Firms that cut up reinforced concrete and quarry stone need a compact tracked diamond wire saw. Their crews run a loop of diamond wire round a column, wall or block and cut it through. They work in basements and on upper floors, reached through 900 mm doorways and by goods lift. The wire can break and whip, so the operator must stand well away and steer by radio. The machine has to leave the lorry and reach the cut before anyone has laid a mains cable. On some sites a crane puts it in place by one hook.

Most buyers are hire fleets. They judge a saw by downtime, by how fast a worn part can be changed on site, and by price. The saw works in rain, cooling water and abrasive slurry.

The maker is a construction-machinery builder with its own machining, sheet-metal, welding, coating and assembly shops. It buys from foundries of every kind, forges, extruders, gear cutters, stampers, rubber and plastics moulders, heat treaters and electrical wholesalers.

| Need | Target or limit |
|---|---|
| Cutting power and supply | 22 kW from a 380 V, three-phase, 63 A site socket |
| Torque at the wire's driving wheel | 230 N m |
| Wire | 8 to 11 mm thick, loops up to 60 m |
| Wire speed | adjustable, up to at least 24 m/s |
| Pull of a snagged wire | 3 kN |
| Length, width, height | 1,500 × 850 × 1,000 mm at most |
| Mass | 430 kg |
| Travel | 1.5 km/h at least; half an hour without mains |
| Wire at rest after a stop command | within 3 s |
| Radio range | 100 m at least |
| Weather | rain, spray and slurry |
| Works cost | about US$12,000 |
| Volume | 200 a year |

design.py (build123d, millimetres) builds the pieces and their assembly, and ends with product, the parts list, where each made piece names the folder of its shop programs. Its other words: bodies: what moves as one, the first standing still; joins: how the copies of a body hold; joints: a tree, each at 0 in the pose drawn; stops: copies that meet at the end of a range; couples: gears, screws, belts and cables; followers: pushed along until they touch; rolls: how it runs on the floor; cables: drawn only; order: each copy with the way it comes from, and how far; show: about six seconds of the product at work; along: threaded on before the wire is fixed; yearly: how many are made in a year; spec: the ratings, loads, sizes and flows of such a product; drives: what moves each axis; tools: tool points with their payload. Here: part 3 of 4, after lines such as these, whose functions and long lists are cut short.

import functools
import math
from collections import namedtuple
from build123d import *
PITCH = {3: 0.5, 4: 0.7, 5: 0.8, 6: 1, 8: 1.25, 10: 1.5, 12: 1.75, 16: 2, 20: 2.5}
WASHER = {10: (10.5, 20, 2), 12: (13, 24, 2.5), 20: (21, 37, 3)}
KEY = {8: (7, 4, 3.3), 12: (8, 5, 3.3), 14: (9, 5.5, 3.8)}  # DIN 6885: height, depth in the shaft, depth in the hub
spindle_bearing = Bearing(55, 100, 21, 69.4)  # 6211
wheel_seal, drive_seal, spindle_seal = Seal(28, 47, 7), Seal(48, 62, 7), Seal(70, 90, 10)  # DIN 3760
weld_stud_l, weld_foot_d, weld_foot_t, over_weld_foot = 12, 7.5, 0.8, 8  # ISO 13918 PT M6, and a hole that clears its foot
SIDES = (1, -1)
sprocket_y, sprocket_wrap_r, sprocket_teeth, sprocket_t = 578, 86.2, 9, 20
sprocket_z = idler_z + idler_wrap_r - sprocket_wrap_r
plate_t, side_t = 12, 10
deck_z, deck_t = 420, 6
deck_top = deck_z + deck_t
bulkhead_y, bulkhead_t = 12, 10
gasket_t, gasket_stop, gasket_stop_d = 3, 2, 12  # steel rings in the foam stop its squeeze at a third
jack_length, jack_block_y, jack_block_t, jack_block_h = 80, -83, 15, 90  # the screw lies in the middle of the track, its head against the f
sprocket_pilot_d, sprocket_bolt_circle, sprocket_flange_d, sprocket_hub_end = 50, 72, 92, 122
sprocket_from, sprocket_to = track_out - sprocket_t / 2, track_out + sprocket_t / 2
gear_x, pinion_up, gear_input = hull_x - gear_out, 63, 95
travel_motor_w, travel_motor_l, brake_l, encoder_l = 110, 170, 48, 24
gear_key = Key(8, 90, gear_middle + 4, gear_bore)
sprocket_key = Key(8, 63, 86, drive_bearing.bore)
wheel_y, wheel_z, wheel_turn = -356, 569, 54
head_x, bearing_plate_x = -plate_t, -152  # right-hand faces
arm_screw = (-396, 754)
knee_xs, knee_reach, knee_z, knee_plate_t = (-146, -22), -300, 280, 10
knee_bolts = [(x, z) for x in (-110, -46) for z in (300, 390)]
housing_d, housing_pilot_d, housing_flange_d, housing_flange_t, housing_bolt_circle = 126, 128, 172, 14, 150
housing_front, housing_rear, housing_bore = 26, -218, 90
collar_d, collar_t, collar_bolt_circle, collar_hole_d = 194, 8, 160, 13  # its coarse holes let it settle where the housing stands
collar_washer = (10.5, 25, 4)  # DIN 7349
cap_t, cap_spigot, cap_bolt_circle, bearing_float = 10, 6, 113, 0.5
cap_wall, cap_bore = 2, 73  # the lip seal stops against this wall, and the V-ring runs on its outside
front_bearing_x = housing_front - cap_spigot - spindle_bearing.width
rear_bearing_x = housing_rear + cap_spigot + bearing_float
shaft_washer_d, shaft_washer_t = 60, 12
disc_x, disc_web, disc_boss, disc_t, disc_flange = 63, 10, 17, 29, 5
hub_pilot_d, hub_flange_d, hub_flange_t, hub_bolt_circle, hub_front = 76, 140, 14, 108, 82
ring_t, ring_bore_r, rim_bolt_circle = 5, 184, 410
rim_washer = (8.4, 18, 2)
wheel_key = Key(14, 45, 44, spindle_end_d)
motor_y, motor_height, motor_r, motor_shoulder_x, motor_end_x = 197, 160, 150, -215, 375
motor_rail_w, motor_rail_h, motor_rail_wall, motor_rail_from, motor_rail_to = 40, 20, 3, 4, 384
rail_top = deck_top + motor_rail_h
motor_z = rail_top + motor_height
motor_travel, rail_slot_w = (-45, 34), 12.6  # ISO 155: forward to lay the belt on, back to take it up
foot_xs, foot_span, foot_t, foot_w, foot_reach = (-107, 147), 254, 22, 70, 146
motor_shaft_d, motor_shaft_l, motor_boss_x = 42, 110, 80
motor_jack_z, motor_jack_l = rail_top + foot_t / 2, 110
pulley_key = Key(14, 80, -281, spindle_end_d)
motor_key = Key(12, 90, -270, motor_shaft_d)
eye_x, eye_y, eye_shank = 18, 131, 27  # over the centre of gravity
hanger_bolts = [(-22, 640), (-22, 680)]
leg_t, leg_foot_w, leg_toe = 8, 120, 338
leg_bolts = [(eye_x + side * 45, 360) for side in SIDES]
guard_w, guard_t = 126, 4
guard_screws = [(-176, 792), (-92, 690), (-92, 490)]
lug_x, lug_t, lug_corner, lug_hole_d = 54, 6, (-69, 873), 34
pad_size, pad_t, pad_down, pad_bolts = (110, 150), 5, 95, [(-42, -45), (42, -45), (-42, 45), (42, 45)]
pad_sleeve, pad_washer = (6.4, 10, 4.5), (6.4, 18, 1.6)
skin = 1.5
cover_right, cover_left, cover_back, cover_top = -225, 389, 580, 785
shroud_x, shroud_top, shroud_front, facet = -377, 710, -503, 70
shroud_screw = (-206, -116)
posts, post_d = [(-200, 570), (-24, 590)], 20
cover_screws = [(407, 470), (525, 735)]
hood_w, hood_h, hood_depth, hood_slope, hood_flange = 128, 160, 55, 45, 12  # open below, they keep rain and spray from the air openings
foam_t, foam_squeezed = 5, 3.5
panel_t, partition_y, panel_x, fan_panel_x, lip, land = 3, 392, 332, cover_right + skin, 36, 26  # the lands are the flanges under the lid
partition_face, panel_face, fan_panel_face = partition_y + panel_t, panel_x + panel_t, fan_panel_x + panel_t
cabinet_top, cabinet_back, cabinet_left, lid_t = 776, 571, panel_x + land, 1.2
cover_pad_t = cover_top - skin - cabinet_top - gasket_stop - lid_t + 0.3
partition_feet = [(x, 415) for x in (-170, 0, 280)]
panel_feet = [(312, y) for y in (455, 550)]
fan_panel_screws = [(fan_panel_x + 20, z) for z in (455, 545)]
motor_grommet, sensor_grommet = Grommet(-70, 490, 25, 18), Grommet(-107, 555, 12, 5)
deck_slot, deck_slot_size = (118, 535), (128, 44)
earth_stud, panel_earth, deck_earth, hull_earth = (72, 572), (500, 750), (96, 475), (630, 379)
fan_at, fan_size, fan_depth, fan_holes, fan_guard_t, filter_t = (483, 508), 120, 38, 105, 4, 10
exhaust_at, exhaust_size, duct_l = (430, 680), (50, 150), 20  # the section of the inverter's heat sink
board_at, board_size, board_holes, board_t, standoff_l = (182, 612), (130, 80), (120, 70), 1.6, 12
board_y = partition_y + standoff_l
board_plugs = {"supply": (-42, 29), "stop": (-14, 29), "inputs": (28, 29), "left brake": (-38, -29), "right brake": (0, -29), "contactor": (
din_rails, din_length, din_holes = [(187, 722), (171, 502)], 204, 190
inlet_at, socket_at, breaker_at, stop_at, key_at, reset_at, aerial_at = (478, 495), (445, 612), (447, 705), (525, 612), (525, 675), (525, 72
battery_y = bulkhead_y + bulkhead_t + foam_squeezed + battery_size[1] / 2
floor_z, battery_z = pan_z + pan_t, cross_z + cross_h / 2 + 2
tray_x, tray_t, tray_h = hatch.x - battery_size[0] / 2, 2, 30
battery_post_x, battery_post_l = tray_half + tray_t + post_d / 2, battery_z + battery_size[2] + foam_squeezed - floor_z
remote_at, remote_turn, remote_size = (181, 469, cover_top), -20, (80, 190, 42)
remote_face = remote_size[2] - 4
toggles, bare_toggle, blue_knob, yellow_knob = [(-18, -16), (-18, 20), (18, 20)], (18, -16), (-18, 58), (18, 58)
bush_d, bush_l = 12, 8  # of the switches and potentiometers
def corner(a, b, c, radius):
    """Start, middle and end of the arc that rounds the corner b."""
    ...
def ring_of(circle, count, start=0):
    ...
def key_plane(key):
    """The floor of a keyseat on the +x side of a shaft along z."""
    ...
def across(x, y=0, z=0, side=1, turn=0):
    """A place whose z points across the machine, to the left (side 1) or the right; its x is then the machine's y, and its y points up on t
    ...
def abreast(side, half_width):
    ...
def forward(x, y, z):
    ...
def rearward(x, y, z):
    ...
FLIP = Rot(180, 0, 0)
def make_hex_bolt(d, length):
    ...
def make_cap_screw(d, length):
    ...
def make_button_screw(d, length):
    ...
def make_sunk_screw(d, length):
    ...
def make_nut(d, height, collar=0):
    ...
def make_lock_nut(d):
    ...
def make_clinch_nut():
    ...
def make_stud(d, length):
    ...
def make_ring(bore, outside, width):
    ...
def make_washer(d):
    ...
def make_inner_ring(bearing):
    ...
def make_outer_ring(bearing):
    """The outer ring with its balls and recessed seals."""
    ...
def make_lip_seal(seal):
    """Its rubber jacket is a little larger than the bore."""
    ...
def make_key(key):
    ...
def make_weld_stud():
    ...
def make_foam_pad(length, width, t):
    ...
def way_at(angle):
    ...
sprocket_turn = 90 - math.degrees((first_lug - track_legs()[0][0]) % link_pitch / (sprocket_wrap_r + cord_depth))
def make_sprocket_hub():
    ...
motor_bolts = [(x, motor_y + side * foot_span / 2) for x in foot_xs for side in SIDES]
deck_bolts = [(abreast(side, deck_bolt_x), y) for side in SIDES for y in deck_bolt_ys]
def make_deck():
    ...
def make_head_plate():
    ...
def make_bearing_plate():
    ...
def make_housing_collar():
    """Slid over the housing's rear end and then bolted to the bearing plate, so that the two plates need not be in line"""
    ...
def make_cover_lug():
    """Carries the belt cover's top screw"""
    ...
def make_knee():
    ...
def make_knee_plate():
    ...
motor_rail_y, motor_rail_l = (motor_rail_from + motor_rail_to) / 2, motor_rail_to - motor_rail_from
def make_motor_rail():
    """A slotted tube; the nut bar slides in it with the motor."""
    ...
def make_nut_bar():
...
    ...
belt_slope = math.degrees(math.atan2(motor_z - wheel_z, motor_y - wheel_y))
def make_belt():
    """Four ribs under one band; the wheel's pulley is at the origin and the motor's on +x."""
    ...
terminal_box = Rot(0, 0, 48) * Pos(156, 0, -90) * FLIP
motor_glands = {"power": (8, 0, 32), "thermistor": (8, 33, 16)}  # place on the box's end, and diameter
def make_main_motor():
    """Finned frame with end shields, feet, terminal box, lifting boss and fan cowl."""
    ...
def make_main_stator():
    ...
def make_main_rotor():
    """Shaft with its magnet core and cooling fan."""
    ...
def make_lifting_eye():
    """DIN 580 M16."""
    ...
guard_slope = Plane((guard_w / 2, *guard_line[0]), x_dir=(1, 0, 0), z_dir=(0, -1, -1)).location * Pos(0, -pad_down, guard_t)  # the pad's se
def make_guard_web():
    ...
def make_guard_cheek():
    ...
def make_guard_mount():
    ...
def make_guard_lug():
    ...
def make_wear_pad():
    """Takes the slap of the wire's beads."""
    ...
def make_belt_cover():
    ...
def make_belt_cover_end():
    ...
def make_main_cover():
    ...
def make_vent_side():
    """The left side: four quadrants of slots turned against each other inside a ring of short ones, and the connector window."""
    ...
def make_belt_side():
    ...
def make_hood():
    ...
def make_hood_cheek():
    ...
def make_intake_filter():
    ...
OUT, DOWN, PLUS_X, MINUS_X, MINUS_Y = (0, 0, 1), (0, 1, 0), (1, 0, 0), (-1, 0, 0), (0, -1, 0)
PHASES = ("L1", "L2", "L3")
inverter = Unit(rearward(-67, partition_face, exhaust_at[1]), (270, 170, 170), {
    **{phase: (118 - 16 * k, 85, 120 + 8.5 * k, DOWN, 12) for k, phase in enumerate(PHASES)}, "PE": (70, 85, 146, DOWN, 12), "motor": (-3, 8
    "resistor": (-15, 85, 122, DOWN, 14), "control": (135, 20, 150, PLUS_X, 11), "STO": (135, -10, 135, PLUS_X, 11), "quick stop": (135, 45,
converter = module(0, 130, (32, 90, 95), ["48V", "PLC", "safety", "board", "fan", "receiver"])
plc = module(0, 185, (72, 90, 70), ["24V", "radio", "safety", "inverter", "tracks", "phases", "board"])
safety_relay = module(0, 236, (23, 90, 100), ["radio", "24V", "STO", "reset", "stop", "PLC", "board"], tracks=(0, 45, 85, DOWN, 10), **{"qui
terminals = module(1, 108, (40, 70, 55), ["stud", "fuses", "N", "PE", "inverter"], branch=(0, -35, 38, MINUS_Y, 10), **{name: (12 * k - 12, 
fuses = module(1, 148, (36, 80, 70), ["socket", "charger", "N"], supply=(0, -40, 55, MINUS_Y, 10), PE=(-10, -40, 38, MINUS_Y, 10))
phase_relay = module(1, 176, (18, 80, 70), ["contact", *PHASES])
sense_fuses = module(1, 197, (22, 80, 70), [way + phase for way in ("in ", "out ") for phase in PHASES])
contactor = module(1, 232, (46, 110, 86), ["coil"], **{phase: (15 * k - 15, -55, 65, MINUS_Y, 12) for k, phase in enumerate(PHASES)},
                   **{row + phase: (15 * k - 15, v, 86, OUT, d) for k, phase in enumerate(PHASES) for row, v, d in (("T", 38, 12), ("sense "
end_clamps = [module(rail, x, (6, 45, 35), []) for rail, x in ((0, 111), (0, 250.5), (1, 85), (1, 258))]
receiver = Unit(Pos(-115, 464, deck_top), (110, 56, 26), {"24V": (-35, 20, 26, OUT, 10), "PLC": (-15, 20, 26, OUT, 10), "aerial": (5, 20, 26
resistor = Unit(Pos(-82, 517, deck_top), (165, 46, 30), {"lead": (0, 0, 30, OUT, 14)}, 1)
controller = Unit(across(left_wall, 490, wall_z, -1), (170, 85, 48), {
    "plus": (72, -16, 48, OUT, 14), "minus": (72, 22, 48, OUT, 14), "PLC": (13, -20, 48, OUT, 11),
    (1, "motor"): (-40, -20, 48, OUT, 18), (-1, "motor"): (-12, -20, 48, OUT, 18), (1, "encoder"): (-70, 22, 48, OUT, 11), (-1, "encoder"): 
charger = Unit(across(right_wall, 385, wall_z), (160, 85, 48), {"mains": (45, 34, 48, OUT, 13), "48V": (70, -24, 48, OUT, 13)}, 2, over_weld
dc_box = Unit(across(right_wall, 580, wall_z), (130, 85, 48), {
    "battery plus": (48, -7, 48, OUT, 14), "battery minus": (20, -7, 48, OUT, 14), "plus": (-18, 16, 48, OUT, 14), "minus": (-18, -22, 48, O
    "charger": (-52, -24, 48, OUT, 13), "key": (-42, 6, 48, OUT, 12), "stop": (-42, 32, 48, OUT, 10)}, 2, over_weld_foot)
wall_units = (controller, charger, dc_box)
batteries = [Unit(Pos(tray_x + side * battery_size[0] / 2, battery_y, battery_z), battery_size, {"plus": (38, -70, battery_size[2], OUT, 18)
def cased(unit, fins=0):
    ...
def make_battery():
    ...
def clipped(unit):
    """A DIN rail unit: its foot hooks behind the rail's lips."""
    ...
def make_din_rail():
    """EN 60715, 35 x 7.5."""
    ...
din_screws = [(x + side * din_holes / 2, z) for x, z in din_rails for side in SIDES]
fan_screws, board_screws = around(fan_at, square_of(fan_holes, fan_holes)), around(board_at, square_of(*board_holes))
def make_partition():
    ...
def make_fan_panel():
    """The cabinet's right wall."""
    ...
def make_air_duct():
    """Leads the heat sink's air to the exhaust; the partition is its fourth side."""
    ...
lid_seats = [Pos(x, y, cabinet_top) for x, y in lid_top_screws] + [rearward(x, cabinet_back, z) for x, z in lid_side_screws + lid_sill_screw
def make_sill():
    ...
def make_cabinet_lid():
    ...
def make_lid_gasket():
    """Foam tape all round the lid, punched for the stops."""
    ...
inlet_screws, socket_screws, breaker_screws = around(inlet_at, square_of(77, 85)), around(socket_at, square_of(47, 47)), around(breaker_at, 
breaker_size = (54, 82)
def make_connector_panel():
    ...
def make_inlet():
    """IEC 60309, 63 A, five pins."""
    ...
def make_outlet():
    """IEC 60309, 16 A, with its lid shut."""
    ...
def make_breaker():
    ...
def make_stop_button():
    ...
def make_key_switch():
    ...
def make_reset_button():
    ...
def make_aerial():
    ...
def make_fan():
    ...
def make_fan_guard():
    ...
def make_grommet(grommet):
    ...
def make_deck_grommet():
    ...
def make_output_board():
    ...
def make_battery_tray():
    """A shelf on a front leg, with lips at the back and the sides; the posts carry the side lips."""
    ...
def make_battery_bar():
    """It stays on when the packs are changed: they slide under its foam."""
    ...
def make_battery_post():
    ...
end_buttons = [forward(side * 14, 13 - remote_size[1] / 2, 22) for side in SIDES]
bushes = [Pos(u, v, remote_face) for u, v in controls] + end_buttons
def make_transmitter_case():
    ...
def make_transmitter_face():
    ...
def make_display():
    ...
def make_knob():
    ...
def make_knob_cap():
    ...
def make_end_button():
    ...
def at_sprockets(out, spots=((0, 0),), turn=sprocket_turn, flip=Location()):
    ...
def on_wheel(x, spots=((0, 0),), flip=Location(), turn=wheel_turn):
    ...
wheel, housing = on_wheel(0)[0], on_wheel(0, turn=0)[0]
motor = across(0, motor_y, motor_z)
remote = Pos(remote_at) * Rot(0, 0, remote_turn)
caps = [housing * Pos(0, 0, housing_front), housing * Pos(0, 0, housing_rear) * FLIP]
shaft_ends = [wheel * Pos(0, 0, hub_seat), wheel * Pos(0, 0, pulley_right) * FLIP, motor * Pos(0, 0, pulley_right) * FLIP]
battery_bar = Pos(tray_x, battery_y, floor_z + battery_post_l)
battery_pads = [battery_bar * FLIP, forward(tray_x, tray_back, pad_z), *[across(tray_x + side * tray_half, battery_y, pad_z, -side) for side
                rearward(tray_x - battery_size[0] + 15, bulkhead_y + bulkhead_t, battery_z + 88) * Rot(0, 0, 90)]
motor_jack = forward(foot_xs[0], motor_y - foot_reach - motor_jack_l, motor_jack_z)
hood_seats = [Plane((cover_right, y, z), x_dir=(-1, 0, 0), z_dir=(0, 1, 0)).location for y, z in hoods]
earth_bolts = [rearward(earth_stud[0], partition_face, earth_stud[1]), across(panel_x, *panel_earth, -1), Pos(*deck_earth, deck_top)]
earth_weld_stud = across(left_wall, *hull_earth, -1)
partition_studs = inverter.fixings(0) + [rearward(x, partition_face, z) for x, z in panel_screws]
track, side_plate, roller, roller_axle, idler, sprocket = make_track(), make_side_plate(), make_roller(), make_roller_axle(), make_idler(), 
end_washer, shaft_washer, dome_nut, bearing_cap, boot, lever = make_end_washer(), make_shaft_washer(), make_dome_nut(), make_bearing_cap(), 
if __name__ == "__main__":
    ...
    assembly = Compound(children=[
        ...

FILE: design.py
        *[place * key_plane(gear_key).location * make_key(gear_key) for place in at_sprockets(0)],  # Gearbox key
        *[place * key_plane(sprocket_key).location * make_key(sprocket_key) for place in at_sprockets(0)],  # Sprocket key
        *[place * make_sprocket_hub() for place in at_sprockets(0)],  # Sprocket hub
        *[place * sprocket for place in at_sprockets(sprocket_from)],  # Sprocket
        *[place * make_hex_bolt(8, 30) for place in at_sprockets(sprocket_to, ring_of(sprocket_bolt_circle, 6, 30))],  # Sprocket bolt

        Pos(0, 0, deck_z) * make_deck(),  # Deck-1
        across(head_x) * make_head_plate(),  # Head plate-1
        across(bearing_plate_x) * make_bearing_plate(),  # Bearing plate-1
        *[across(x) * make_knee() for x in knee_xs],  # Knee
        forward(0, bulkhead_y, 0) * make_knee_plate(),  # Knee plate-1
        *[Pos(x, motor_rail_y, deck_top + motor_rail_h / 2) * make_motor_rail() for x in foot_xs],  # Motor rail
        forward(foot_xs[0], motor_rail_from, deck_top) * make_motor_lug(),  # Motor lug-1
        Pos(leg_seat_x, leg_bolts[0][1], leg_seat_top) * make_leg_seat(),  # Leg seat-1
        forward(0, cabinet_back, 0) * make_sill(),  # Sill-1
        Pos(*shroud_screw, shroud_top - skin - plate_t) * make_cover_lug(),  # Cover lug-1
        *[across(bearing_plate_x, y, z, -1) * make_cover_post() for y, z in posts],  # Cover post
        *[Pos(x, y, deck_top) * make_hex_bolt(10, 25) for x, y in deck_bolts],  # Deck bolt
        *[forward(x, bulkhead_y - knee_plate_t, z) * make_hex_bolt(10, 20) for x, z in knee_bolts],  # Knee bolt
        across(0, *arm_screw) * make_cap_screw(8, 12),  # Guide arm screw-1

        housing * make_spindle_housing(),  # Spindle housing-1
        *[place * make_cap_screw(10, 25) for place in on_wheel(housing_flange_t, ring_of(housing_bolt_circle, 6), turn=0)],  # Housing screw
        on_wheel(bearing_plate_x - collar_t, turn=0)[0] * make_housing_collar(),  # Housing collar-1
        *[place * make_ring(*collar_washer) for place in on_wheel(bearing_plate_x - collar_t, ring_of(collar_bolt_circle, 6), FLIP, 0)],  # Collar washer
        *[place * make_hex_bolt(10, 25) for place in on_wheel(bearing_plate_x - collar_t - collar_washer[2], ring_of(collar_bolt_circle, 6), FLIP, 0)],  # Collar bolt
        *[on_wheel(x)[0] * make_outer_ring(spindle_bearing) for x in (front_bearing_x, rear_bearing_x)],  # Spindle bearing outer
        *[on_wheel(x)[0] * make_inner_ring(spindle_bearing) for x in (front_bearing_x, rear_bearing_x)],  # Spindle bearing inner
        *[place * bearing_cap for place in caps],  # Bearing cap
        *[place * Pos(0, 0, cap_t - cap_wall - spindle_seal.width) * make_lip_seal(spindle_seal) for place in caps],  # Lip seal
        *[place * Pos(u, v, cap_t) * make_cap_screw(6, 20) for place in caps for u, v in ring_of(cap_bolt_circle, 6, 30)],  # Cap screw
        wheel * make_spindle(),  # Spindle-1
        wheel * key_plane(wheel_key).location * make_key(wheel_key),  # Wheel key-1
        wheel * key_plane(pulley_key).location * make_key(pulley_key),  # Pulley key-1
        wheel * make_wheel_hub(),  # Wheel hub-1
        wheel * Pos(0, 0, housing_front + cap_t) * make_slinger(),  # Slinger-1
        *[place * shaft_washer for place in shaft_ends],  # Shaft washer
        *[place * Pos(0, 0, shaft_washer_t) * make_sunk_screw(16, 40) for place in shaft_ends],  # Shaft screw
        wheel * Pos(0, 0, disc_x) * make_flywheel_disc(),  # Flywheel disc-1
        wheel * Pos(0, 0, disc_x + (disc_flange + disc_t) / 2) * make_liner(),  # Liner-1
        wheel * Pos(0, 0, disc_x + disc_t) * make_clamp_ring(),  # Clamp ring-1
        *[place * make_cap_screw(8, 45) for place in on_wheel(disc_x, ring_of(rim_bolt_circle, 12), FLIP)],  # Rim bolt
        *[place * make_ring(*rim_washer) for place in on_wheel(disc_x + disc_t + ring_t, ring_of(rim_bolt_circle, 12))],  # Rim washer
        *[place * dome_nut for place in on_wheel(disc_x + disc_t + ring_t + rim_washer[2], ring_of(rim_bolt_circle, 12))],  # Dome nut
        *[place * make_washer(10) for place in on_wheel(disc_x + disc_boss, ring_of(hub_bolt_circle, 6, 30))],  # Hub washer
        *[place * make_hex_bolt(10, 30) for place in on_wheel(disc_x + disc_boss + WASHER[10][2], ring_of(hub_bolt_circle, 6, 30))],  # Hub bolt
        *[place * make_hex_bolt(10, 16) for place in on_wheel(disc_x + disc_boss, jacking_holes)],  # Plug screw
        wheel * make_wheel_pulley(),  # Wheel pulley-1
        on_wheel(0, turn=belt_slope)[0] * make_belt(),  # Belt-1

        motor * make_main_motor(),  # Main motor-1
        motor * make_main_stator(),  # Main stator-1
        motor * make_main_rotor(),  # Main rotor-1
        motor * key_plane(motor_key).location * make_key(motor_key),  # Motor key-1
        motor * make_motor_pulley(),  # Motor pulley-1
        *[Pos(x, motor_y, rail_top - motor_rail_wall - plate_t) * make_nut_bar() for x in foot_xs],  # Nut bar
        *[Pos(x, y, rail_top + foot_t) * make_washer(12) for x, y in motor_bolts],  # Motor washer
        *[Pos(x, y, rail_top + foot_t + WASHER[12][2]) * make_hex_bolt(12, 40) for x, y in motor_bolts],  # Motor bolt
        motor_jack * make_hex_bolt(12, motor_jack_l),  # Motor jack screw-1
        forward(foot_xs[0], motor_rail_from - plate_t, motor_jack_z) * make_nut(12, 6),  # Motor locknut-1

        Pos(eye_x, 0, bridge_top) * make_bridge_bar(),  # Bridge bar-1
        across(head_x - plate_t) * make_bridge_hanger(),  # Bridge hanger-1
        Pos(eye_x, 0, 0) * make_bridge_leg(),  # Bridge leg-1
        *[across(0, y, z) * make_hex_bolt(12, 25) for y, z in hanger_bolts],  # Hanger bolt
        *[Pos(x, y, leg_seat_top + leg_t) * make_hex_bolt(10, 25) for x, y in leg_bolts],  # Leg bolt

        Location() * make_guard_web(),  # Guard web-1
        across(0) * make_guard_mount(),  # Guard mount-1
        across(guard_w - guard_t) * make_guard_cheek(),  # Guard cheek-1
        across(lug_x) * make_guard_lug(),  # Guard lug-1
        guard_slope * make_wear_pad(),  # Wear pad-1
        *[guard_slope * Pos(u, v) * make_ring(*pad_sleeve) for u, v in pad_bolts],  # Pad sleeve
        *[guard_slope * Pos(u, v, pad_sleeve[2]) * make_ring(*pad_washer) for u, v in pad_bolts],  # Pad washer
        *[guard_slope * Pos(u, v, pad_sleeve[2] + pad_washer[2]) * make_button_screw(6, 20) for u, v in pad_bolts],  # Pad screw
        *[guard_slope * Pos(u, v, -guard_t) * FLIP * make_lock_nut(6) for u, v in pad_bolts],  # Pad nut
        *[across(guard_t, y, z) * make_cap_screw(8, 16) for y, z in guard_screws],  # Guard screw

        Location() * make_belt_cover(),  # Belt cover-1
        across(shroud_x) * make_belt_cover_end(),  # Belt cover end-1
        Pos(*shroud_screw, shroud_top) * make_button_screw(6, 10),  # Belt cover screw-1

        *[across(shroud_x, y, z, -1) * make_button_screw(6, 10) for y, z in posts],  # Post screw
        Location() * make_main_cover(),  # Main cover-1
        across(cover_left - skin) * make_vent_side(),  # Vent side-1
        across(cover_right) * make_belt_side(),  # Belt side-1
        *[seat * make_hood() for seat in hood_seats],  # Hood
        *[seat * Pos(0, 0, z) * make_hood_cheek() for seat in hood_seats for z in (-hood_w / 2, hood_w / 2 - skin)],  # Hood cheek
        across(cover_right, *fan_at, -1) * make_intake_filter(),  # Intake filter-1
        *[across(cover_right, y, z, -1) * make_button_screw(6, 10) for y, z in cover_screws],  # Cover screw
        Pos(eye_x, eye_y, cover_top) * make_lifting_eye(),  # Lifting eye-1

        Location() * make_partition(),  # Partition-1
        Location() * make_connector_panel(),  # Connector panel-1
        Location() * make_fan_panel(),  # Fan panel-1
        *[forward(x, partition_y - panel_t, z) * make_hex_bolt(6, 10) for x, z in fan_panel_screws],  # Fan panel bolt
        across(fan_panel_face, *exhaust_at) * make_air_duct(),  # Air duct-1
        Location() * make_cabinet_lid(),  # Cabinet lid-1
        Location() * make_lid_gasket(),  # Lid gasket-1
        *[seat * Pos(0, 0, gasket_stop + lid_t) * make_button_screw(6, 8) for seat in lid_seats],  # Lid screw
        *[Pos(x, y, deck_top + panel_t) * make_hex_bolt(6, 10) for x, y in partition_feet + panel_feet],  # Foot bolt
        *[place * Pos(0, 0, -panel_t) * make_stud(5, 15) for place in partition_studs],  # Partition stud
        *[place * Pos(0, 0, panel_t) * make_lock_nut(5) for place in partition_studs],  # Partition nut
        *[across(fan_panel_face, y, z) * make_clinch_nut() for y, z in cover_screws],  # Cover nut
        Pos(70, 545, cabinet_top + gasket_stop + lid_t) * make_foam_pad(540, 20, cover_pad_t),  # Cover pad-1
        rearward(motor_grommet.x, partition_y, motor_grommet.z) * make_grommet(motor_grommet),  # Grommet-1
        rearward(sensor_grommet.x, partition_y, sensor_grommet.z) * make_grommet(sensor_grommet),  # Sensor grommet-1
        Pos(*deck_slot, deck_z) * make_deck_grommet(),  # Deck grommet-1
        *[place * Pos(0, 0, -t) * FLIP * make_hex_bolt(6, 16) for place, t in zip(earth_bolts, (panel_t, panel_t, deck_t))],  # Earth stud
        earth_weld_stud * make_weld_stud(),  # Earth weld stud-1
        *[place * make_lock_nut(6) for place in [earth_weld_stud * Pos(0, 0, weld_foot_t), *earth_bolts]],  # Earth nut
        inverter.place * cased(inverter, 14),  # Inverter-1
        *[rearward(x, partition_face, z) * make_din_rail() for x, z in din_rails],  # DIN rail
        *[rearward(x, partition_y, z) * make_stud(5, 10) for x, z in din_screws],  # Rail stud
        *[rearward(x, partition_face + 1, z) * make_lock_nut(5) for x, z in din_screws],  # Rail nut
        *[clamp.place * clipped(clamp) for clamp in end_clamps],  # End clamp
        converter.place * clipped(converter),  # Converter-1
        plc.place * clipped(plc),  # PLC-1
        safety_relay.place * clipped(safety_relay),  # Safety relay-1
        terminals.place * clipped(terminals),  # Terminal block-1
        fuses.place * clipped(fuses),  # Fuse block-1
        phase_relay.place * clipped(phase_relay),  # Phase relay-1
        sense_fuses.place * clipped(sense_fuses),  # Sense fuses-1
        contactor.place * clipped(contactor),  # Contactor-1
        across(fan_panel_face, *fan_at) * make_fan(),  # Cabinet fan-1
        across(fan_panel_face + fan_depth, *fan_at) * make_fan_guard(),  # Fan guard-1
        *[across(fan_panel_face + fan_depth + fan_guard_t, y, z) * make_cap_screw(4, 45) for y, z in fan_screws],  # Fan screw
        *[rearward(x, partition_y, z) * make_ring(3, 4.2, standoff_l) for x, z in board_screws],  # Standoff
        rearward(board_at[0], board_y, board_at[1]) * make_output_board(),  # Output board-1
        *[rearward(x, board_y + board_t, z) * make_button_screw(3, 6) for x, z in board_screws],  # Board screw
        receiver.place * cased(receiver),  # Receiver-1
        resistor.place * cased(resistor, 4),  # Brake resistor-1
        controller.place * cased(controller, 6),  # Track controller-1
        charger.place * cased(charger, 6),  # Charger-1
        dc_box.place * cased(dc_box),  # DC box-1
        *[place * make_cap_screw(5, 10) for unit in (receiver, resistor) for place in unit.fixings()],  # Unit screw
        *[place * make_weld_stud() for unit in wall_units for place in unit.fixings(0)],  # Unit stud
        *[place * make_lock_nut(6) for unit in wall_units for place in unit.fixings()],  # Unit nut
        across(panel_face, *inlet_at) * make_inlet(),  # Mains inlet-1
        *[across(panel_face + 5, y, z) * make_button_screw(5, 16) for y, z in inlet_screws],  # Inlet screw
        *[across(panel_x, y, z, -1) * make_lock_nut(5) for y, z in inlet_screws],  # Inlet nut
        across(panel_face, *socket_at) * make_outlet(),  # Outlet-1
        across(panel_face, *breaker_at) * make_breaker(),  # Main breaker-1
        *[across(panel_face + t, y, z) * make_button_screw(4, 12) for t, spots in ((4, socket_screws), (3, breaker_screws)) for y, z in spots],  # Small screw
        *[across(panel_x, y, z, -1) * make_lock_nut(4) for y, z in socket_screws + breaker_screws],  # Small nut
        across(panel_face, *stop_at) * make_stop_button(),  # Stop button-1
        across(panel_face, *key_at) * make_key_switch(),  # Key switch-1
        across(panel_face, *reset_at) * make_reset_button(),  # Reset button-1
        *[across(panel_x, y, z, -1) * make_ring(22, 29, 6) for y, z in (stop_at, key_at, reset_at)],  # Button nut
        across(panel_face, *aerial_at) * make_aerial(),  # Aerial-1
        across(panel_x, *aerial_at, -1) * make_nut(12, 6),  # Aerial nut-1

        Pos(tray_x, 0, 0) * make_battery_tray(),  # Battery tray-1
        *[Pos(tray_x + side * battery_post_x, battery_y, floor_z) * make_battery_post() for side in SIDES],  # Battery post
        *[battery.place * make_battery() for battery in batteries],  # Battery
        battery_bar * make_battery_bar(),  # Battery bar-1
        *[battery_bar * Pos(side * battery_post_x, 0, tray_t) * make_hex_bolt(8, 12) for side in SIDES],  # Battery bolt
        *[place * make_foam_pad(170, 20, foam_t) for place in battery_pads],  # Battery pad

        remote * make_transmitter_case(),  # Transmitter case-1
        remote * Pos(0, 8, remote_face) * make_transmitter_face(),  # Transmitter face-1
        remote * Pos(0, -51, remote_face) * make_display(),  # Display-1
        *[remote * Pos(u, v, remote_face) * boot for u, v in toggles],  # Switch boot
        *[remote * Pos(u, v, remote_face + 14) * lever for u, v in toggles],  # Toggle lever
        remote * Pos(*bare_toggle, remote_face) * boot,  # Metal switch-1
        *[remote * Pos(u, v, remote_face) * make_knob() for u, v in (blue_knob, yellow_knob)],  # Knob
        remote * Pos(*blue_knob, remote_face + 18) * make_knob_cap(),  # Feed knob cap-1
        remote * Pos(*yellow_knob, remote_face + 18) * make_knob_cap(),  # Speed knob cap-1
        *[remote * place * make_end_button() for place in end_buttons],  # End button
    ])


# ================================================================ cables
def lead(d, colour, start, corners, end, on="frame"):
    """A cable from port to port by way of corners, each bent to three and a quarter diameters; on is the body that it starts from."""
    points = [start[0], *map(Vector, corners), end[0]]
    through = [start]
    for a, b, c in zip(points, points[1:], points[2:]):
        first, middle, last = corner(a, b, c, 3.25 * d)
        through += [(first, b - a), (middle, last - first), (last, c - b)]
    through.append((end[0], -end[1]))
    return {"d": d, "finish": colour + " rubber", "through": [[on if k < 4 else "frame", [round(v, 2) for v in p], [round(v, 4) for v in way.normalized()]] for k, (p, way) in enumerate(through)]}


def port(point, way):
    return Vector(point), Vector(way)


def out_to(end, **level):
    """Where a cable that leaves a port straight reaches the given x, y or z."""
    (axis, value), = level.items()
    k = "xyz".index(axis)
    return end[0] + end[1] * ((value - tuple(end[0])[k]) / tuple(end[1])[k])


def patch(start, end, y, d=4, colour="grey", via=()):
    """A control lead from front to front, lying in the plane y."""
    return lead(d, colour, start, [out_to(start, y=y), *[(x, y, z) for x, z in via], out_to(end, y=y)], end)


def board_port(name):
    u, v = board_plugs[name]
    return port((board_at[0] + u, board_y + board_t, board_at[1] - v), (0, 1, 0))


def panel_port(at, depth, dy=0, dz=0):
    return port((panel_face - depth, at[0] + dy, at[1] + dz), MINUS_X)


def breaker_port(k, depth):
    return port((panel_face - depth, breaker_at[0] + 18 * (k - 1), breaker_at[1] - breaker_size[1] / 2), (0, 0, -1))


def travel_port(side, along, up):
    return port((abreast(side, gear_x), sprocket_y - gear_input - along, sprocket_z + pinion_up + up), OUT)


def motor_port(name):
    return port((motor * terminal_box * Pos(*motor_glands[name][:2], 60)).position, MINUS_X)


MAINS_D = 7.8  # 16 mm2


def mains_leads():
    leads = []
    for k, (phase, colour) in enumerate(zip(PHASES, ("brown", "black", "grey"))):
        a, b = panel_port(inlet_at, 12, 16 * (k - 1), 12), breaker_port(k, 38)
        leads.append(lead(MAINS_D, colour, a, [out_to(a, x=297), out_to(a, x=297) + Vector(0, 0, 45), out_to(b, z=625)], b))
        a, b = breaker_port(k, 58), contactor.port(phase)
        leads.append(lead(MAINS_D, colour, a, [out_to(a, z=648 - 8 * k), out_to(b, z=598 - 8 * k)], b))
        a, b = contactor.port("T" + phase), inverter.port(phase)
        leads.append(lead(MAINS_D, colour, a, [out_to(a, y=b[0].Y), out_to(b, z=a[0].Z)], b))
        leads.append(patch(contactor.port("sense " + phase), sense_fuses.port("in " + phase), 499 + 4 * k, 3, colour))
        leads.append(patch(sense_fuses.port("out " + phase), phase_relay.port(phase), 484, 3, colour))
    for name, colour, dy, y in (("N", "blue", -8, 518), ("PE", "green", 8, 532)):
        a, b = panel_port(inlet_at, 12, dy, -10), terminals.port(name)
        leads.append(lead(MAINS_D, colour, a, [out_to(a, x=295), (268, y, 482), (160, y, 482), out_to(b, y=y)], b))
    a, b = breaker_port(0, 48), fuses.port("supply")
    leads.append(lead(5, "brown", a, [out_to(a, z=630), out_to(b, z=590)], b))
    leads.append(patch(terminals.port("fuses"), fuses.port("N"), 492, 4, "blue"))
    a, b = panel_port(socket_at, 10), fuses.port("socket")
    leads.append(lead(7, "black", a, [out_to(a, x=283), (262, 505, 590), out_to(b, y=505)], b))
    a, b, (x, z, _, d) = motor_port("power"), inverter.port("motor"), motor_grommet
    leads.append(lead(d, "orange", a, [out_to(a, x=-209), (-209, 338, z), (x, 338, z), (x, b[0].Y, z)], b, "motor"))
    a, b, (x, z, _, d) = motor_port("thermistor"), inverter.port("thermistor"), sensor_grommet
    leads.append(lead(d, "grey", a, [out_to(a, x=-176), (-176, 374, 640), (x, 374, z), out_to(b, z=z)], b, "motor"))
    leads.append(lead(9, "black", resistor.port("lead"), [], inverter.port("resistor")))
    return leads


def earth_leads():
    def tip(place, height):
        end = Plane(place * Pos(0, 0, height))
        return end.origin, end.z_dir

    a, b = terminals.port("inverter"), inverter.port("PE")
    leads = [lead(MAINS_D, "green", a, [out_to(a, y=b[0].Y), out_to(b, z=a[0].Z)], b), patch(terminals.port("stud"), tip(earth_bolts[0], 16 - panel_t), 485, MAINS_D, "green")]
    a, b = terminals.port("branch"), fuses.port("PE")
    leads.append(lead(4, "green", a, [out_to(a, z=564), out_to(b, z=564)], b))
    low = deck_top + 9
    a = terminals.port("deck")
    leads.append(lead(5, "green", a, [out_to(a, z=low)], port((deck_earth[0], deck_earth[1] - 3, low), MINUS_Y)))
    a, b = terminals.port("hull"), tip(earth_weld_stud, weld_stud_l)
    leads.append(lead(5, "green", a, [out_to(a, z=low), (126, 521, low + 8), (126, 521, b[0].Z), out_to(b, x=150)], b))
    a, b = terminals.port("panel"), tip(earth_bolts[1], 16 - panel_t)
    leads.append(lead(5, "green", a, [out_to(a, z=low), (a[0].X, 480, low), (286, 500, low), (286, 560, low + 30), (286, 560, b[0].Z), out_to(b, x=286)], b))
    return leads


def hull_leads():
    a, b = batteries[0].port("minus"), batteries[1].port("plus")
    over = a[0].Z + 33  # slack enough to draw a pack out until its terminals are reached
    leads = [lead(8, "black", a, [out_to(a, z=over), out_to(b, z=over)], b)]
    for battery, side, pole, colour in zip(batteries, SIDES, ("plus", "minus"), ("red", "black")):
        a, b, x = battery.port(pole), dc_box.port("battery " + pole), abreast(side, 14)
        leads.append(lead(8, colour, a, [out_to(a, z=over), (x, 200, over), (x, 290, b[0].Z), out_to(b, x=x)], b))
        leads.append(lead(8, colour, controller.port(pole), [], dc_box.port(pole)))
    a, b = charger.port("48V"), dc_box.port("charger")
    leads.append(lead(7, "black", a, [out_to(a, x=-55), out_to(b, x=-55)], b))
    for side, brake, (x, y), turn in zip(SIDES, ("left brake", "right brake"), ((134, 541), (123, 549)), (110, abreast(-1, gear_x))):
        a, b = controller.port((side, "motor")), travel_port(side, 130, travel_motor_w / 2 + 22)
        leads.append(lead(11, "orange", a, [out_to(a, x=turn), out_to(b, z=a[0].Z)], b))
        a, b, inner = controller.port((side, "encoder")), travel_port(side, travel_motor_l + brake_l + encoder_l / 2, 42), abreast(side, 57)
        leads.append(lead(6, "green", a, [out_to(a, x=inner), (inner, b[0].Y, a[0].Z), out_to(b, z=a[0].Z)], b))
        a, b = board_port(brake), travel_port(side, travel_motor_l + 32, 62)
        leads.append(lead(5, "grey", a, [out_to(a, y=y), (x, y, 545), (x, y, 403), out_to(b, z=403)], b))
    a, b = fuses.port("charger"), charger.port("mains")
    leads.append(lead(7, "black", a, [out_to(a, y=549), (a[0].X, 549, 392), out_to(b, x=-30)], b))
    a, b = plc.port("tracks"), controller.port("PLC")
    leads.append(lead(5, "violet", a, [out_to(a, y=539), (122, 539, 640), (95, 549, 540), (95, 547, b[0].Z), out_to(b, x=95)], b))
    a, b = panel_port(key_at, 40, 0, -4), dc_box.port("key")
    leads.append(lead(6, "red", a, [out_to(a, x=268), (176, 542, 560), (160, 542, 430), out_to(b, x=160)], b))
    a, b = safety_relay.port("tracks"), dc_box.port("stop")
    leads.append(lead(4, "yellow", a, [out_to(a, z=645), (200, 564, 560), (80, 560, 480), (75, 538, 440), out_to(b, x=75)], b))
    return leads


def control_leads():
    leads = [
        patch(converter.port("PLC"), plc.port("24V"), 518, colour="red"),
        patch(converter.port("safety"), safety_relay.port("24V"), 524, colour="red"),
        patch(converter.port("board"), board_port("supply"), 518, 5, "red", [(155, 690)]),
        patch(safety_relay.port("board"), board_port("stop"), 524, colour="yellow"),
        patch(safety_relay.port("PLC"), plc.port("safety"), 517, colour="yellow"),
        patch(plc.port("phases"), phase_relay.port("contact"), 512, via=[(196, 660)]),
        patch(board_port("contactor"), contactor.port("coil"), 514, via=[(250, 560)])]
    a, b = plc.port("board"), board_port("inputs")
    leads.append(lead(5, "grey", a, [out_to(a, y=505), (204, 505, 625), (b[0].X, 428, 620), out_to(b, y=428)], b))
    a, b = plc.port("inverter"), inverter.port("control")
    leads.append(lead(4, "yellow", a, [out_to(a, y=545), out_to(b, x=105)], b))
    a, b = safety_relay.port("quick stop"), inverter.port("quick stop")
    leads.append(lead(4, "yellow", a, [out_to(a, z=655), (105, 480, 655), out_to(b, x=100)], b))
    a, b = safety_relay.port("STO"), inverter.port("STO")
    leads.append(lead(4, "yellow", a, [out_to(a, y=530), (165, 530, 678), (122, 530, 678), out_to(b, x=98)], b))
    for a, b, y in ((panel_port(stop_at, 40), safety_relay.port("stop"), 562), (panel_port(reset_at, 40), safety_relay.port("reset"), 562), (panel_port(key_at, 40, 0, 4), converter.port("48V"), 568)):
        leads.append(lead(4, "yellow", a, [out_to(a, x=280), (262, y, a[0].Z), out_to(b, y=y)], b))
    for a, b, y, z in ((converter.port("receiver"), receiver.port("24V"), 568, 560), (plc.port("radio"), receiver.port("PLC"), 563, 545), (safety_relay.port("radio"), receiver.port("stop"), 554, 515)):
        leads.append(lead(4, "grey", a, [out_to(a, y=y), (110, y, z), (b[0].X, y, z), out_to(b, z=z)], b))
    a, b = panel_port(aerial_at, 18), receiver.port("aerial")
    leads.append(lead(3, "black", a, [out_to(a, x=290), (250, 568, 530), (b[0].X, 568, 530), out_to(b, z=530)], b))
    a, b = converter.port("fan"), port((fan_panel_face + fan_depth, fan_at[0] + 57, fan_at[1] + 40), PLUS_X)
    leads.append(lead(4, "red", a, [out_to(a, y=558), (108, 558, 660), (95, 558, 575), (-120, 558, 575), out_to(b, x=-160)], b))
    return leads


def strap():
    a, b = (port((remote * Pos(u, remote_size[1] / 2, 17)).position, Plane(remote).y_dir) for u in (-8, 8))
    z = cover_top + 3
    return lead(4, "white", a, [a[0] + a[1] * 16, (283, 545, z + 12), (338, 478, z), (308, 432, z), (268, 535, z + 22), (255, 575, z + 20), b[0] + b[1] * 22], b)


# ================================================================ product
def some(name, *numbers):
    return [f"{name}-{k}" for k in numbers]


def span(name, first, last):
    return some(name, *range(first, last + 1))


def one(*names):
    return [name + "-1" for name in names]


def nth(k, *names, each=1):
    """The k-th set of copies of these pieces."""
    return [copy for name in names for copy in span(name, (k - 1) * each + 1, k * each)]


def put(copies, way=None, travel=60, **more):
    return {"put": [copies] if isinstance(copies, str) else copies, **({"from": list(way), "travel": travel} if way else {}), **more}


def group(name, *steps):
    return {"group": name, "steps": list(steps)}


def thread(male, d, start, end, pitch=None):
    return {"male": male, "d": d, "pitch": pitch or PITCH[d], "from": list(start), "to": list(end)}


def made(material, finish, *names):
    return {name: {"folder": name.lower().replace(" ", "_"), "material": material, "finish": finish} for name in names}


def bought(what, *names, **more):
    return {name: {"bought": what, **more} for name in names}


S235, S355, C45, STAINLESS, BLACK = "mild steel S235", "structural steel S355", "steel C45", "stainless steel 304", "#15161a paint"
UP, UNDER, FRONT, REAR, LEFT, RIGHT = (0, 0, 1), (0, 0, -1), (0, -1, 0), (0, 1, 0), (1, 0, 0), (-1, 0, 0)
GEARMOTOR = "hypoid gearbox size 63, 60:1, 200 N m, with brushless motor 48 V 1.1 kW 3000 rpm, 24 V spring-applied brake of 8 N m and encoder, IP65"
MOTOR = "permanent-magnet motor IEC 160L B3, 380 V 22 kW 1500 rpm, IP55, with thermistor"
TRANSMITTER = "industrial radio transmitter 433 MHz, 200 m, with its battery and stop button"
PATCH = " with locking and sealing patch"
motor_tip = motor_shoulder_x - motor_shaft_l + 1
bush_thread = [thread(True, bush_d, (0, 0, -1), (0, 0, -bush_l), 0.75)]
button_thread = [thread(True, 22, (0, 0, 0), (0, 0, -40), 1.5)]

pieces = {
    **made(S355, BLACK, "Side plate", "Clamp ring", "Bridge bar", "Bridge hanger", "Bridge leg", "Housing collar"),
    **made(S235, BLACK, "Bulkhead", "Belly pan", "Cross member", "Deck rail", "Jack block", "Hatch", "Tail cover", "Slide plate", "Fork arm", "Deck", "Head plate", "Bearing plate", "Knee", "Knee plate", "Motor rail", "Motor lug", "Cover post",
           "Cover lug", "Guard web", "Guard mount", "Guard cheek", "Guard lug", "Connector panel", "Battery tray", "Battery post", "Leg seat", "Sill"),
    **made("cast iron", "#e0283a paint", "Roller"),
    **made("cast iron", BLACK, "Idler", "Wheel pulley", "Spindle housing"),
    **made(C45, "zinc steel", "Roller axle", "Idler axle", "End washer", "Shaft washer", "Wheel hub", "Sprocket hub", "Bearing cap"),
    **made(S235, "zinc steel", "Roller spacer", "Idler spacer", "Inner collar", "Outer collar", "Roller collar", "Drive spacer", "Centring ring", "Nut bar"),
    **made(C45, "blackened steel", "Drive shaft", "Spindle", "Motor pulley"),
    **made(S355, BLACK, "Drive housing"),
    **made("wear steel 450 HB", BLACK, "Sprocket"),
    **made("aluminium 7075-T6", "aluminium", "Flywheel disc"),
    **made("rubber NR", "#24262c rubber", "Liner", "Wear pad"),
    **made("foam", "black rubber", "Hatch gasket", "Tail gasket", "Air duct"),  # closed-cell EPDM
    **made(STAINLESS, "stainless steel", "Belt cover", "Belt cover end", "Main cover", "Vent side", "Belt side", "Hood", "Hood cheek"),
    **made("galvanised steel DX51D", "zinc steel", "Partition", "Fan panel", "Cabinet lid", "Battery bar"),
    **made("FR4", "green plastic", "Output board"),

    **bought("rubber track 148 x 64 x 37 with steel cords and forged cores", "Track", material="rubber NR", finish="#34363b rubber", grams=13000),
    **bought("banded V-belt 4 x XPB 1650", "Belt", material="rubber CR", finish="black rubber", grams=1600),
    **bought(MOTOR, "Main motor", material="aluminium", finish="#2f7f8e paint", grams=30000),
    **bought(MOTOR, "Main stator", material="steel", finish="copper", grams=48000),
    **bought(MOTOR, "Main rotor", material="steel", finish="steel", grams=37000, threads=[thread(False, 16, (0, 0, motor_tip), (0, 0, motor_tip + 36))]),
    **bought(GEARMOTOR, "Left gearbox", "Right gearbox", material="aluminium", finish="#3c64a8 paint", grams=4400),
    **bought(GEARMOTOR, "Output wheel", material="steel", finish="steel", grams=1700),
    **bought(GEARMOTOR, "Travel motor", material="aluminium", finish="black paint", grams=4300),
    **bought(GEARMOTOR, "Travel rotor", material="steel", finish="steel", grams=2000),
    **bought(GEARMOTOR, "Travel brake", material="steel", finish="zinc steel", grams=1300),
    **bought(GEARMOTOR, "Travel encoder", material="aluminium", finish="dark grey plastic", grams=150),
    **bought("BEARING 6204", "Roller bearing outer", "Roller bearing inner", "Idler bearing outer", "Idler bearing inner"),
    **bought("ball bearing 6206-2RS C3, 30 x 62 x 16", "Drive bearing outer", material="steel", finish="steel", grams=140),
    **bought("ball bearing 6206-2RS C3, 30 x 62 x 16", "Drive bearing inner", material="steel", finish="steel", grams=60),
    **bought("ball bearing 6211-2RS, 55 x 100 x 21", "Spindle bearing outer", material="steel", finish="steel", grams=410),
    **bought("ball bearing 6211-2RS, 55 x 100 x 21", "Spindle bearing inner", material="steel", finish="steel", grams=200),
    **bought("radial shaft seal DIN 3760 AS 70 x 90 x 10", "Lip seal", material="rubber NBR", finish="black rubber", grams=35),
    **bought("radial shaft seal DIN 3760 AS 48 x 62 x 7", "Drive seal", material="rubber NBR", finish="black rubber", grams=14),
    **bought("radial shaft seal DIN 3760 AS 28 x 47 x 7", "Roller seal", "Idler seal", material="rubber NBR", finish="black rubber", grams=12),
    **bought("V-ring seal VA-70", "Slinger", material="rubber NBR", finish="black rubber", grams=12),
    **{name: {"bought": f"parallel key DIN 6885 A {key.width} x {KEY[key.width][0]} x {key.length}", "material": "steel", "finish": "steel"}
       for name, key in (("Gearbox key", gear_key), ("Sprocket key", sprocket_key), ("Wheel key", wheel_key), ("Pulley key", pulley_key), ("Motor key", motor_key))},
    **bought("lifting eye bolt DIN 580 M16, 700 kg, yellow zinc", "Lifting eye", material="steel", finish="brass", grams=300, threads=[thread(True, 16, (0, 0, -1), (0, 0, -eye_shank))]),
    **bought("thick washer DIN 7349 M10", "Roller washer", "Collar washer", material="steel", finish="blackened steel"),
    **bought("conical spring washer DIN 6796 M8", "Rim washer", material="spring steel", finish="zinc steel"),
    **bought("large washer ISO 7093 M6", "Pad washer", material="steel", finish="blackened steel"),
    **bought("spacer sleeve 6.4 x 10 x 4.5", "Pad sleeve", material="steel", finish="zinc steel"),
    **bought("spacer ring 8 x 12 x 2", "Gasket stop", material="stainless steel", finish="stainless steel"),
    **bought("bonded seal washer M10", "Bonded seal", material="steel", finish="zinc steel"),
    **bought(f"weld stud ISO 13918 PT M6 x {weld_stud_l}, A2", "Tail stud", "Unit stud", "Earth weld stud", material=STAINLESS, finish="stainless steel", threads=[thread(True, 6, (0, 0, weld_foot_t), (0, 0, weld_stud_l))]),
    **bought("ISO4017 M6x10" + PATCH, "Foot bolt", "Fan panel bolt"), **bought("ISO4017 M6x16", "Earth stud"), **bought("ISO4017 M8x12" + PATCH, "Battery bolt"), **bought("ISO4017 M8x30" + PATCH, "Sprocket bolt"),
    **bought("ISO4017 M10x20" + PATCH, "Roller bolt", "Knee bolt", finish="blackened steel"), **bought("ISO4017 M10x25" + PATCH, "Fork bolt", "Deck bolt", "Collar bolt", "Leg bolt"), **bought("ISO4017 M10x30" + PATCH, "Hub bolt", finish="blackened steel"),
    **bought("ISO4017 M10x16" + PATCH, "Plug screw"), **bought("ISO4017 M10x35", "Gearbox bolt"), **bought(f"ISO4017 M12x{motor_jack_l}", "Motor jack screw"),
    **bought("ISO4017 M12x25" + PATCH, "End bolt", "Hanger bolt"), **bought("ISO4017 M12x40" + PATCH, "Motor bolt"), **bought(f"ISO4017 M12x{jack_length}", "Jack screw"),
    **bought("ISO4762 M4x45" + PATCH, "Fan screw"), **bought("ISO4762 M5x10" + PATCH, "Unit screw"), **bought("ISO4762 M6x20" + PATCH, "Cap screw"), **bought("ISO4762 M8x12" + PATCH, "Guide arm screw", finish="blackened steel"),
    **bought("ISO4762 M8x16" + PATCH, "Guard screw", finish="blackened steel"), **bought("ISO4762 M8x45" + PATCH, "Rim bolt"), **bought("ISO4762 M10x20" + PATCH, "Drive housing screw"), **bought("ISO4762 M10x25" + PATCH, "Housing screw"),
    **bought("ISO7045 M3x6" + PATCH, "Board screw"), **bought("ISO7380 M4x12", "Small screw"), **bought("ISO7380 M5x16", "Inlet screw"), **bought("ISO7380 M6x8" + PATCH, "Lid screw"),
    **bought("ISO7380 M6x10" + PATCH, "Cover screw", "Belt cover screw", "Post screw", finish="stainless steel"), **bought("ISO7380 M6x12" + PATCH, "Hatch bolt", finish="blackened steel"), **bought("ISO7380 M6x20", "Pad screw", finish="blackened steel"),
    **bought("countersunk socket screw ISO 10642 M16 x 40, 10.9, with locking patch", "Shaft screw", material="steel", finish="zinc steel", threads=[thread(True, 16, (0, 0, -9), (0, 0, -40))]),
    **bought(f"STANDOFF M3x{standoff_l}", "Standoff"), **bought("STUD M5x10", "Rail stud"), **bought("STUD M5x15", "Partition stud"), **bought("CLINCH M6", "Cover nut"),
    **bought("ISO10511 M4", "Small nut"), **bought("ISO7040 M5", "Partition nut", "Rail nut", "Inlet nut"), **bought("ISO7040 M6", "Pad nut", "Earth nut", "Tail nut", "Unit nut"),
    **bought("ISO7040 M10", "Gearbox nut"), **bought("ISO7040 M20", "Axle nut"), **bought("ISO4035 M12", "Jack locknut", "Motor locknut", "Aerial nut"), **bought("DIN1587 M8", "Dome nut"),
    **bought("ISO7089 M10", "Fork washer", "Hub washer"), **bought("ISO7089 M12", "Motor washer"), **bought("ISO7089 M20", "Axle washer"),

    **bought("frequency inverter 380 V 22 kW 45 A with fan, brake chopper, quick-stop input and safe torque off", "Inverter", material="aluminium", finish="dark grey plastic", grams=6300),
    **bought("aluminium-clad brake resistor 30 ohm 200 W with thermal switch, IP65", "Brake resistor", material="aluminium", finish="aluminium", grams=480),
    **bought("DC converter 48 V to 24 V 5 A, DIN rail", "Converter", material="PC V0", finish="grey plastic", grams=350),
    **bought("PLC 24 V with relay outputs and RS-485, DIN rail", "PLC", material="PC V0", finish="light grey plastic", grams=280),
    **bought("safety relay 24 V, two channels, with instant contacts and contacts delayed by 3 s, DIN rail", "Safety relay", material="PC V0", finish="yellow plastic", grams=190),
    **bought("neutral and earth terminal block 16 mm2, DIN rail", "Terminal block", material="PA6 V0", finish="green plastic", grams=160),
    **bought("fuse block 230 V 16 A and 4 A with residual-current trip, DIN rail", "Fuse block", material="PA6 V0", finish="white plastic", grams=200),
    **bought("phase monitoring relay 380 V, DIN rail", "Phase relay", material="PC V0", finish="light grey plastic", grams=90),
    **bought("fuse holder 3 poles 500 V with fuses of 2 A, DIN rail", "Sense fuses", material="PA6 V0", finish="white plastic", grams=60),
    **bought("contactor 3 poles 380 V 65 A, coil 24 V 8 W, DIN rail", "Contactor", material="PA6 V0", finish="dark grey plastic", grams=900),
    **bought("DIN rail EN 60715 35 x 7.5", "DIN rail", material="steel", finish="zinc steel"),
    **bought("end clamp for DIN rail", "End clamp", material="PA6 V0", finish="grey plastic", grams=8),
    **bought("fan 120 x 38, 24 V 19 W, 300 m3/h", "Cabinet fan", material="PBT-GF30 V0", finish="black plastic", grams=390),
    **bought("finger guard for a fan of 120", "Fan guard", material="PA6 V0", finish="black plastic", grams=20),
    **bought("intake filter 122 x 122 in a self-adhesive frame, with a washable G3 mat that draws out downward", "Intake filter", material="PA6 V0", finish="dark grey plastic", grams=40),
    **bought("radio receiver 433 MHz 24 V with stop contact", "Receiver", material="PC V0", finish="orange plastic", grams=300),
    **bought("two-channel brushless motor controller 48 V 2 x 60 A", "Track controller", material="aluminium", finish="aluminium", grams=1200),
    **bought("automatic battery charger 230 V to 58 V 8 A, IP65", "Charger", material="aluminium", finish="aluminium", grams=1400),
    **bought("DC distribution box 48 V with fuses of 100, 10 and 5 A and a contactor with 24 V coil", "DC box", material="PC V0", finish="grey plastic", grams=900),
    **bought("LiFePO4 battery 24 V 30 Ah, size U1, 50 A and 100 A at peak, with protection board, thermistor and pull strap", "Battery", material="ABS V0", finish="#2a4f9c plastic", grams=6500),
    **bought("panel inlet IEC 60309 400 V 63 A, 3P+N+PE", "Mains inlet", material="PA6 V0", finish="#d8202f plastic", grams=480),
    **bought("panel socket IEC 60309 230 V 16 A, 2P+PE", "Outlet", material="PA6 V0", finish="#1e9be0 plastic", grams=120),
    **bought("panel circuit breaker 3 poles 400 V 63 A", "Main breaker", material="PA6 V0", finish="black plastic", grams=380),
    **bought("emergency stop button 22 mm, two NC contacts, 24 V", "Stop button", material="PA6 V0", finish="red plastic", grams=60, threads=button_thread),
    **bought("key switch 22 mm, 60 V 10 A", "Key switch", material="PA6 V0", finish="black plastic", grams=60, threads=button_thread),
    **bought("push button 22 mm, 24 V", "Reset button", material="PA6 V0", finish="black plastic", grams=40, threads=button_thread),
    **bought("ring nut M22 x 1.5", "Button nut", material="PA6", finish="black plastic", grams=4, threads=[thread(False, 22, (0, 0, 0), (0, 0, 6), 1.5)]),
    **bought("stub aerial 433 MHz", "Aerial", material="PA6", finish="black plastic", grams=25, threads=[thread(True, 12, (0, 0, 0), (0, 0, -18))]),
    **bought("sealing grommet 25 for a cable of 18", "Grommet", material="rubber EPDM", finish="black rubber", grams=4),
    **bought("sealing grommet 12 for a cable of 5", "Sensor grommet", material="rubber EPDM", finish="black rubber", grams=1),
    **bought("rubber drain plug 20", "Drain plug", material="rubber EPDM", finish="black rubber", grams=3),
    **bought("oval cable grommet 128 x 44", "Deck grommet", material="rubber EPDM", finish="black rubber", grams=25),
    **bought(f"self-adhesive foam strip 20 x {foam_t}", "Cover pad", "Battery pad", material="foam", finish="black rubber", grams=10),
    **bought("self-adhesive foam pad 110 x 40 x 20", "Hatch pad", material="foam", finish="black rubber", grams=12),
    **bought(f"self-adhesive closed-cell foam tape, {gasket_t} thick", "Lid gasket", material="foam", finish="black rubber", grams=25),

    **bought(TRANSMITTER, "Transmitter case", material="PA6-GF30", finish="#ff5a2a plastic", grams=520,
             threads=[thread(False, bush_d, place.position, (place * Pos(0, 0, -bush_l - 3)).position, 0.75) for place in bushes]),
    **bought(TRANSMITTER, "Transmitter face", material="PC", finish="#8a7f88 plastic", grams=12),
    **bought(TRANSMITTER, "Display", material="PC", finish="#9aa6b4 plastic", grams=8),
    **bought(TRANSMITTER, "Switch boot", "Knob", material="PA6", finish="black plastic", grams=8, threads=bush_thread),
    **bought(TRANSMITTER, "Toggle lever", material="PA6", finish="#f03a3a plastic", grams=2),
    **bought(TRANSMITTER, "Metal switch", "End button", material="stainless steel", finish="chrome", grams=12, threads=bush_thread),
    **bought(TRANSMITTER, "Feed knob cap", material="PA6", finish="#2f6fb8 plastic", grams=1),
    **bought(TRANSMITTER, "Speed knob cap", material="PA6", finish="#f5c04a plastic", grams=1),
}

transmitter_parts = one("Transmitter case", "Transmitter face", "Display", "Metal switch", "Feed knob cap", "Speed knob cap") + nth(1, "Switch boot", "Toggle lever", each=3) + nth(1, "Knob", "End button", each=2)
rail_units = [one("Converter", "PLC", "Safety relay"), one("Terminal block", "Fuse block", "Phase relay", "Sense fuses", "Contactor")]
sheet_fasteners = nth(1, "Standoff", "Rail stud", each=4) + span("Partition stud", 1, 6)
bodies = {
    "frame": one("Bulkhead"),
    "flywheel": one("Spindle", "Wheel key", "Pulley key", "Wheel hub", "Slinger", "Flywheel disc", "Liner", "Clamp ring", "Wheel pulley") + nth(1, "Spindle bearing inner", "Shaft washer", "Shaft screw", each=2)
    + nth(1, "Rim bolt", "Rim washer", "Dome nut", each=12) + nth(1, "Hub washer", "Hub bolt", each=6) + span("Plug screw", 1, 2),
    "motor": one("Main motor", "Main stator") + span("Nut bar", 1, 2) + nth(1, "Motor washer", "Motor bolt", each=4),
    "motor jack": one("Motor jack screw"),
    "main rotor": one("Main rotor", "Motor key", "Motor pulley") + nth(3, "Shaft washer", "Shaft screw"),
}

joints = [
    {"name": "flywheel", "type": "hinge", "on": "frame", "moves": "flywheel", "at": [disc_x, wheel_y, wheel_z], "axis": [1, 0, 0]},
    {"name": "motor slide", "type": "slide", "on": "frame", "moves": "motor", "at": [foot_xs[0], motor_y, rail_top], "axis": [0, 1, 0], "range": list(motor_travel), "holds_by": one("Main motor", "Motor rail")},
    {"name": "motor jack screw", "type": "screw", "on": "frame", "moves": "motor jack", "at": [foot_xs[0], motor_rail_from, motor_jack_z], "axis": [0, 1, 0], "pitch": PITCH[12],
     "range": [round(360 * end / PITCH[12]) for end in (40 - motor_jack_l, motor_travel[1])], "comes_out": True, "holds_by": one("Motor locknut", "Motor jack screw")},
    {"name": "main rotor", "type": "hinge", "on": "motor", "moves": "main rotor", "at": [0, motor_y, motor_z], "axis": [1, 0, 0]}]
couples = [{"follows": "main rotor", "drive": "flywheel", "between": ["Motor pulley-1", "Wheel pulley-1"], "belt": "Belt-1"}]
# Flywheel: 140 N m x 217 / 128 x 0.97, half as much again for a minute; it is braked by the inverter and has no holding brake.
# Tracks: 3.5 N m x 60 x 0.85, which hypoid gearing gives at a creep too; half as much again at the controller's limit. On the 92 mm cord radius the two pull 3.9 kN.
#   While the wheel turns, the controller holds the feed to 2 kN of wire pull: 1.14 kN m against the 1.9 that the weight gives about the idlers, and 0.42 of the weight on the ground.
drives = [{"joint": "flywheel", "by": ["Main stator-1", "Main rotor-1"], "rated": 230, "peak": 345, "speed": 6000, "brake": False}]
stops = [{"joint": "motor slide", "at": end, "between": one("Motor bolt", "Motor rail")} for end in motor_travel]
followers = [{"joint": "motor slide", "between": one("Main motor", "Motor jack screw"), "pushed": True}]
# Frames, bridge and guard are MIG welded, the stainless covers TIG welded, and studs are shot on.
# Deck, drive housings, gearbox flanges and the cabinet's three walls are bedded on sealant, which also fills the walls' corners.
welds = [
    *[(plate, other) for plate in span("Side plate", 1, 2) for other in one("Bulkhead", "Belly pan", "Cross member")],
    *[("Belly pan-1", other) for other in one("Bulkhead", "Battery tray") + span("Battery post", 1, 2)], *[(stud, "Belly pan-1") for stud in span("Tail stud", 1, 10)],
    *[(stud, "Side plate-1") for stud in span("Unit stud", 1, 4)], *[(stud, "Side plate-2") for stud in span("Unit stud", 5, 12)], one("Earth weld stud", "Side plate"),
    *[("Deck-1", other) for other in one("Head plate", "Bearing plate", "Knee plate", "Motor lug", "Leg seat", "Sill") + nth(1, "Knee", "Motor rail", each=2)], one("Motor rail", "Motor lug"),
    *[("Battery tray-1", post) for post in span("Battery post", 1, 2)], *[("Bridge bar-1", other) for other in one("Bridge hanger", "Bridge leg")],
    *[(f"Hood-{k}", other) for k in (1, 2) for other in nth(k, "Hood cheek", each=2)], *[("Belt side-1", other) for other in span("Hood", 1, 2) + span("Hood cheek", 1, 4)],
    *[("Knee plate-1", knee) for knee in span("Knee", 1, 2)], *[("Bearing plate-1", other) for other in span("Cover post", 1, 2) + one("Cover lug")],
    *[("Guard web-1", other) for other in one("Guard mount", "Guard cheek", "Guard lug")], ("Belt cover-1", "Belt cover end-1"),
    *[("Main cover-1", other) for other in one("Vent side", "Belt side")]]
presses = [*zip(span("Lip seal", 1, 2), span("Bearing cap", 1, 2)), *[(ring, "Spindle-1") for ring in span("Spindle bearing inner", 1, 2)], ("Slinger-1", "Wheel hub-1"),
           *[(fastener, "Partition-1") for fastener in sheet_fasteners], *[(nut, "Fan panel-1") for nut in span("Cover nut", 1, 2)]]
glued = [one("Cover pad", "Cabinet lid"), one("Lid gasket", "Cabinet lid"), one("Air duct", "Fan panel"), one("Intake filter", "Belt side"), one("Hatch pad", "Hatch"),
         *zip(span("Battery pad", 1, 5), one("Battery bar", "Battery tray", "Battery tray", "Battery tray", "Bulkhead"))]
presses += zip(span("Toggle lever", 1, 3), span("Switch boot", 1, 3))
glued += [one("Transmitter face", "Transmitter case"), one("Display", "Transmitter face"), *zip(one("Feed knob cap", "Speed knob cap"), span("Knob", 1, 2))]
hull_steps = [
    put("Side plate-2"), put(span("Unit stud", 5, 12), LEFT), put("Bulkhead-1", LEFT), put("Belly pan-1", LEFT), put(span("Tail stud", 1, 10), REAR),
    put("Battery tray-1", UP, 300), put(span("Battery post", 1, 2), UP, 300), put("Cross member-1", LEFT),
    group("left side", put("Side plate-1"), put(span("Unit stud", 1, 4) + one("Earth weld stud"), RIGHT)), put("@left side", LEFT)]
running_gear, sprocket_key_lift = [], [0, *tuple(way_at(math.radians(sprocket_turn)) * 6)[:2]]
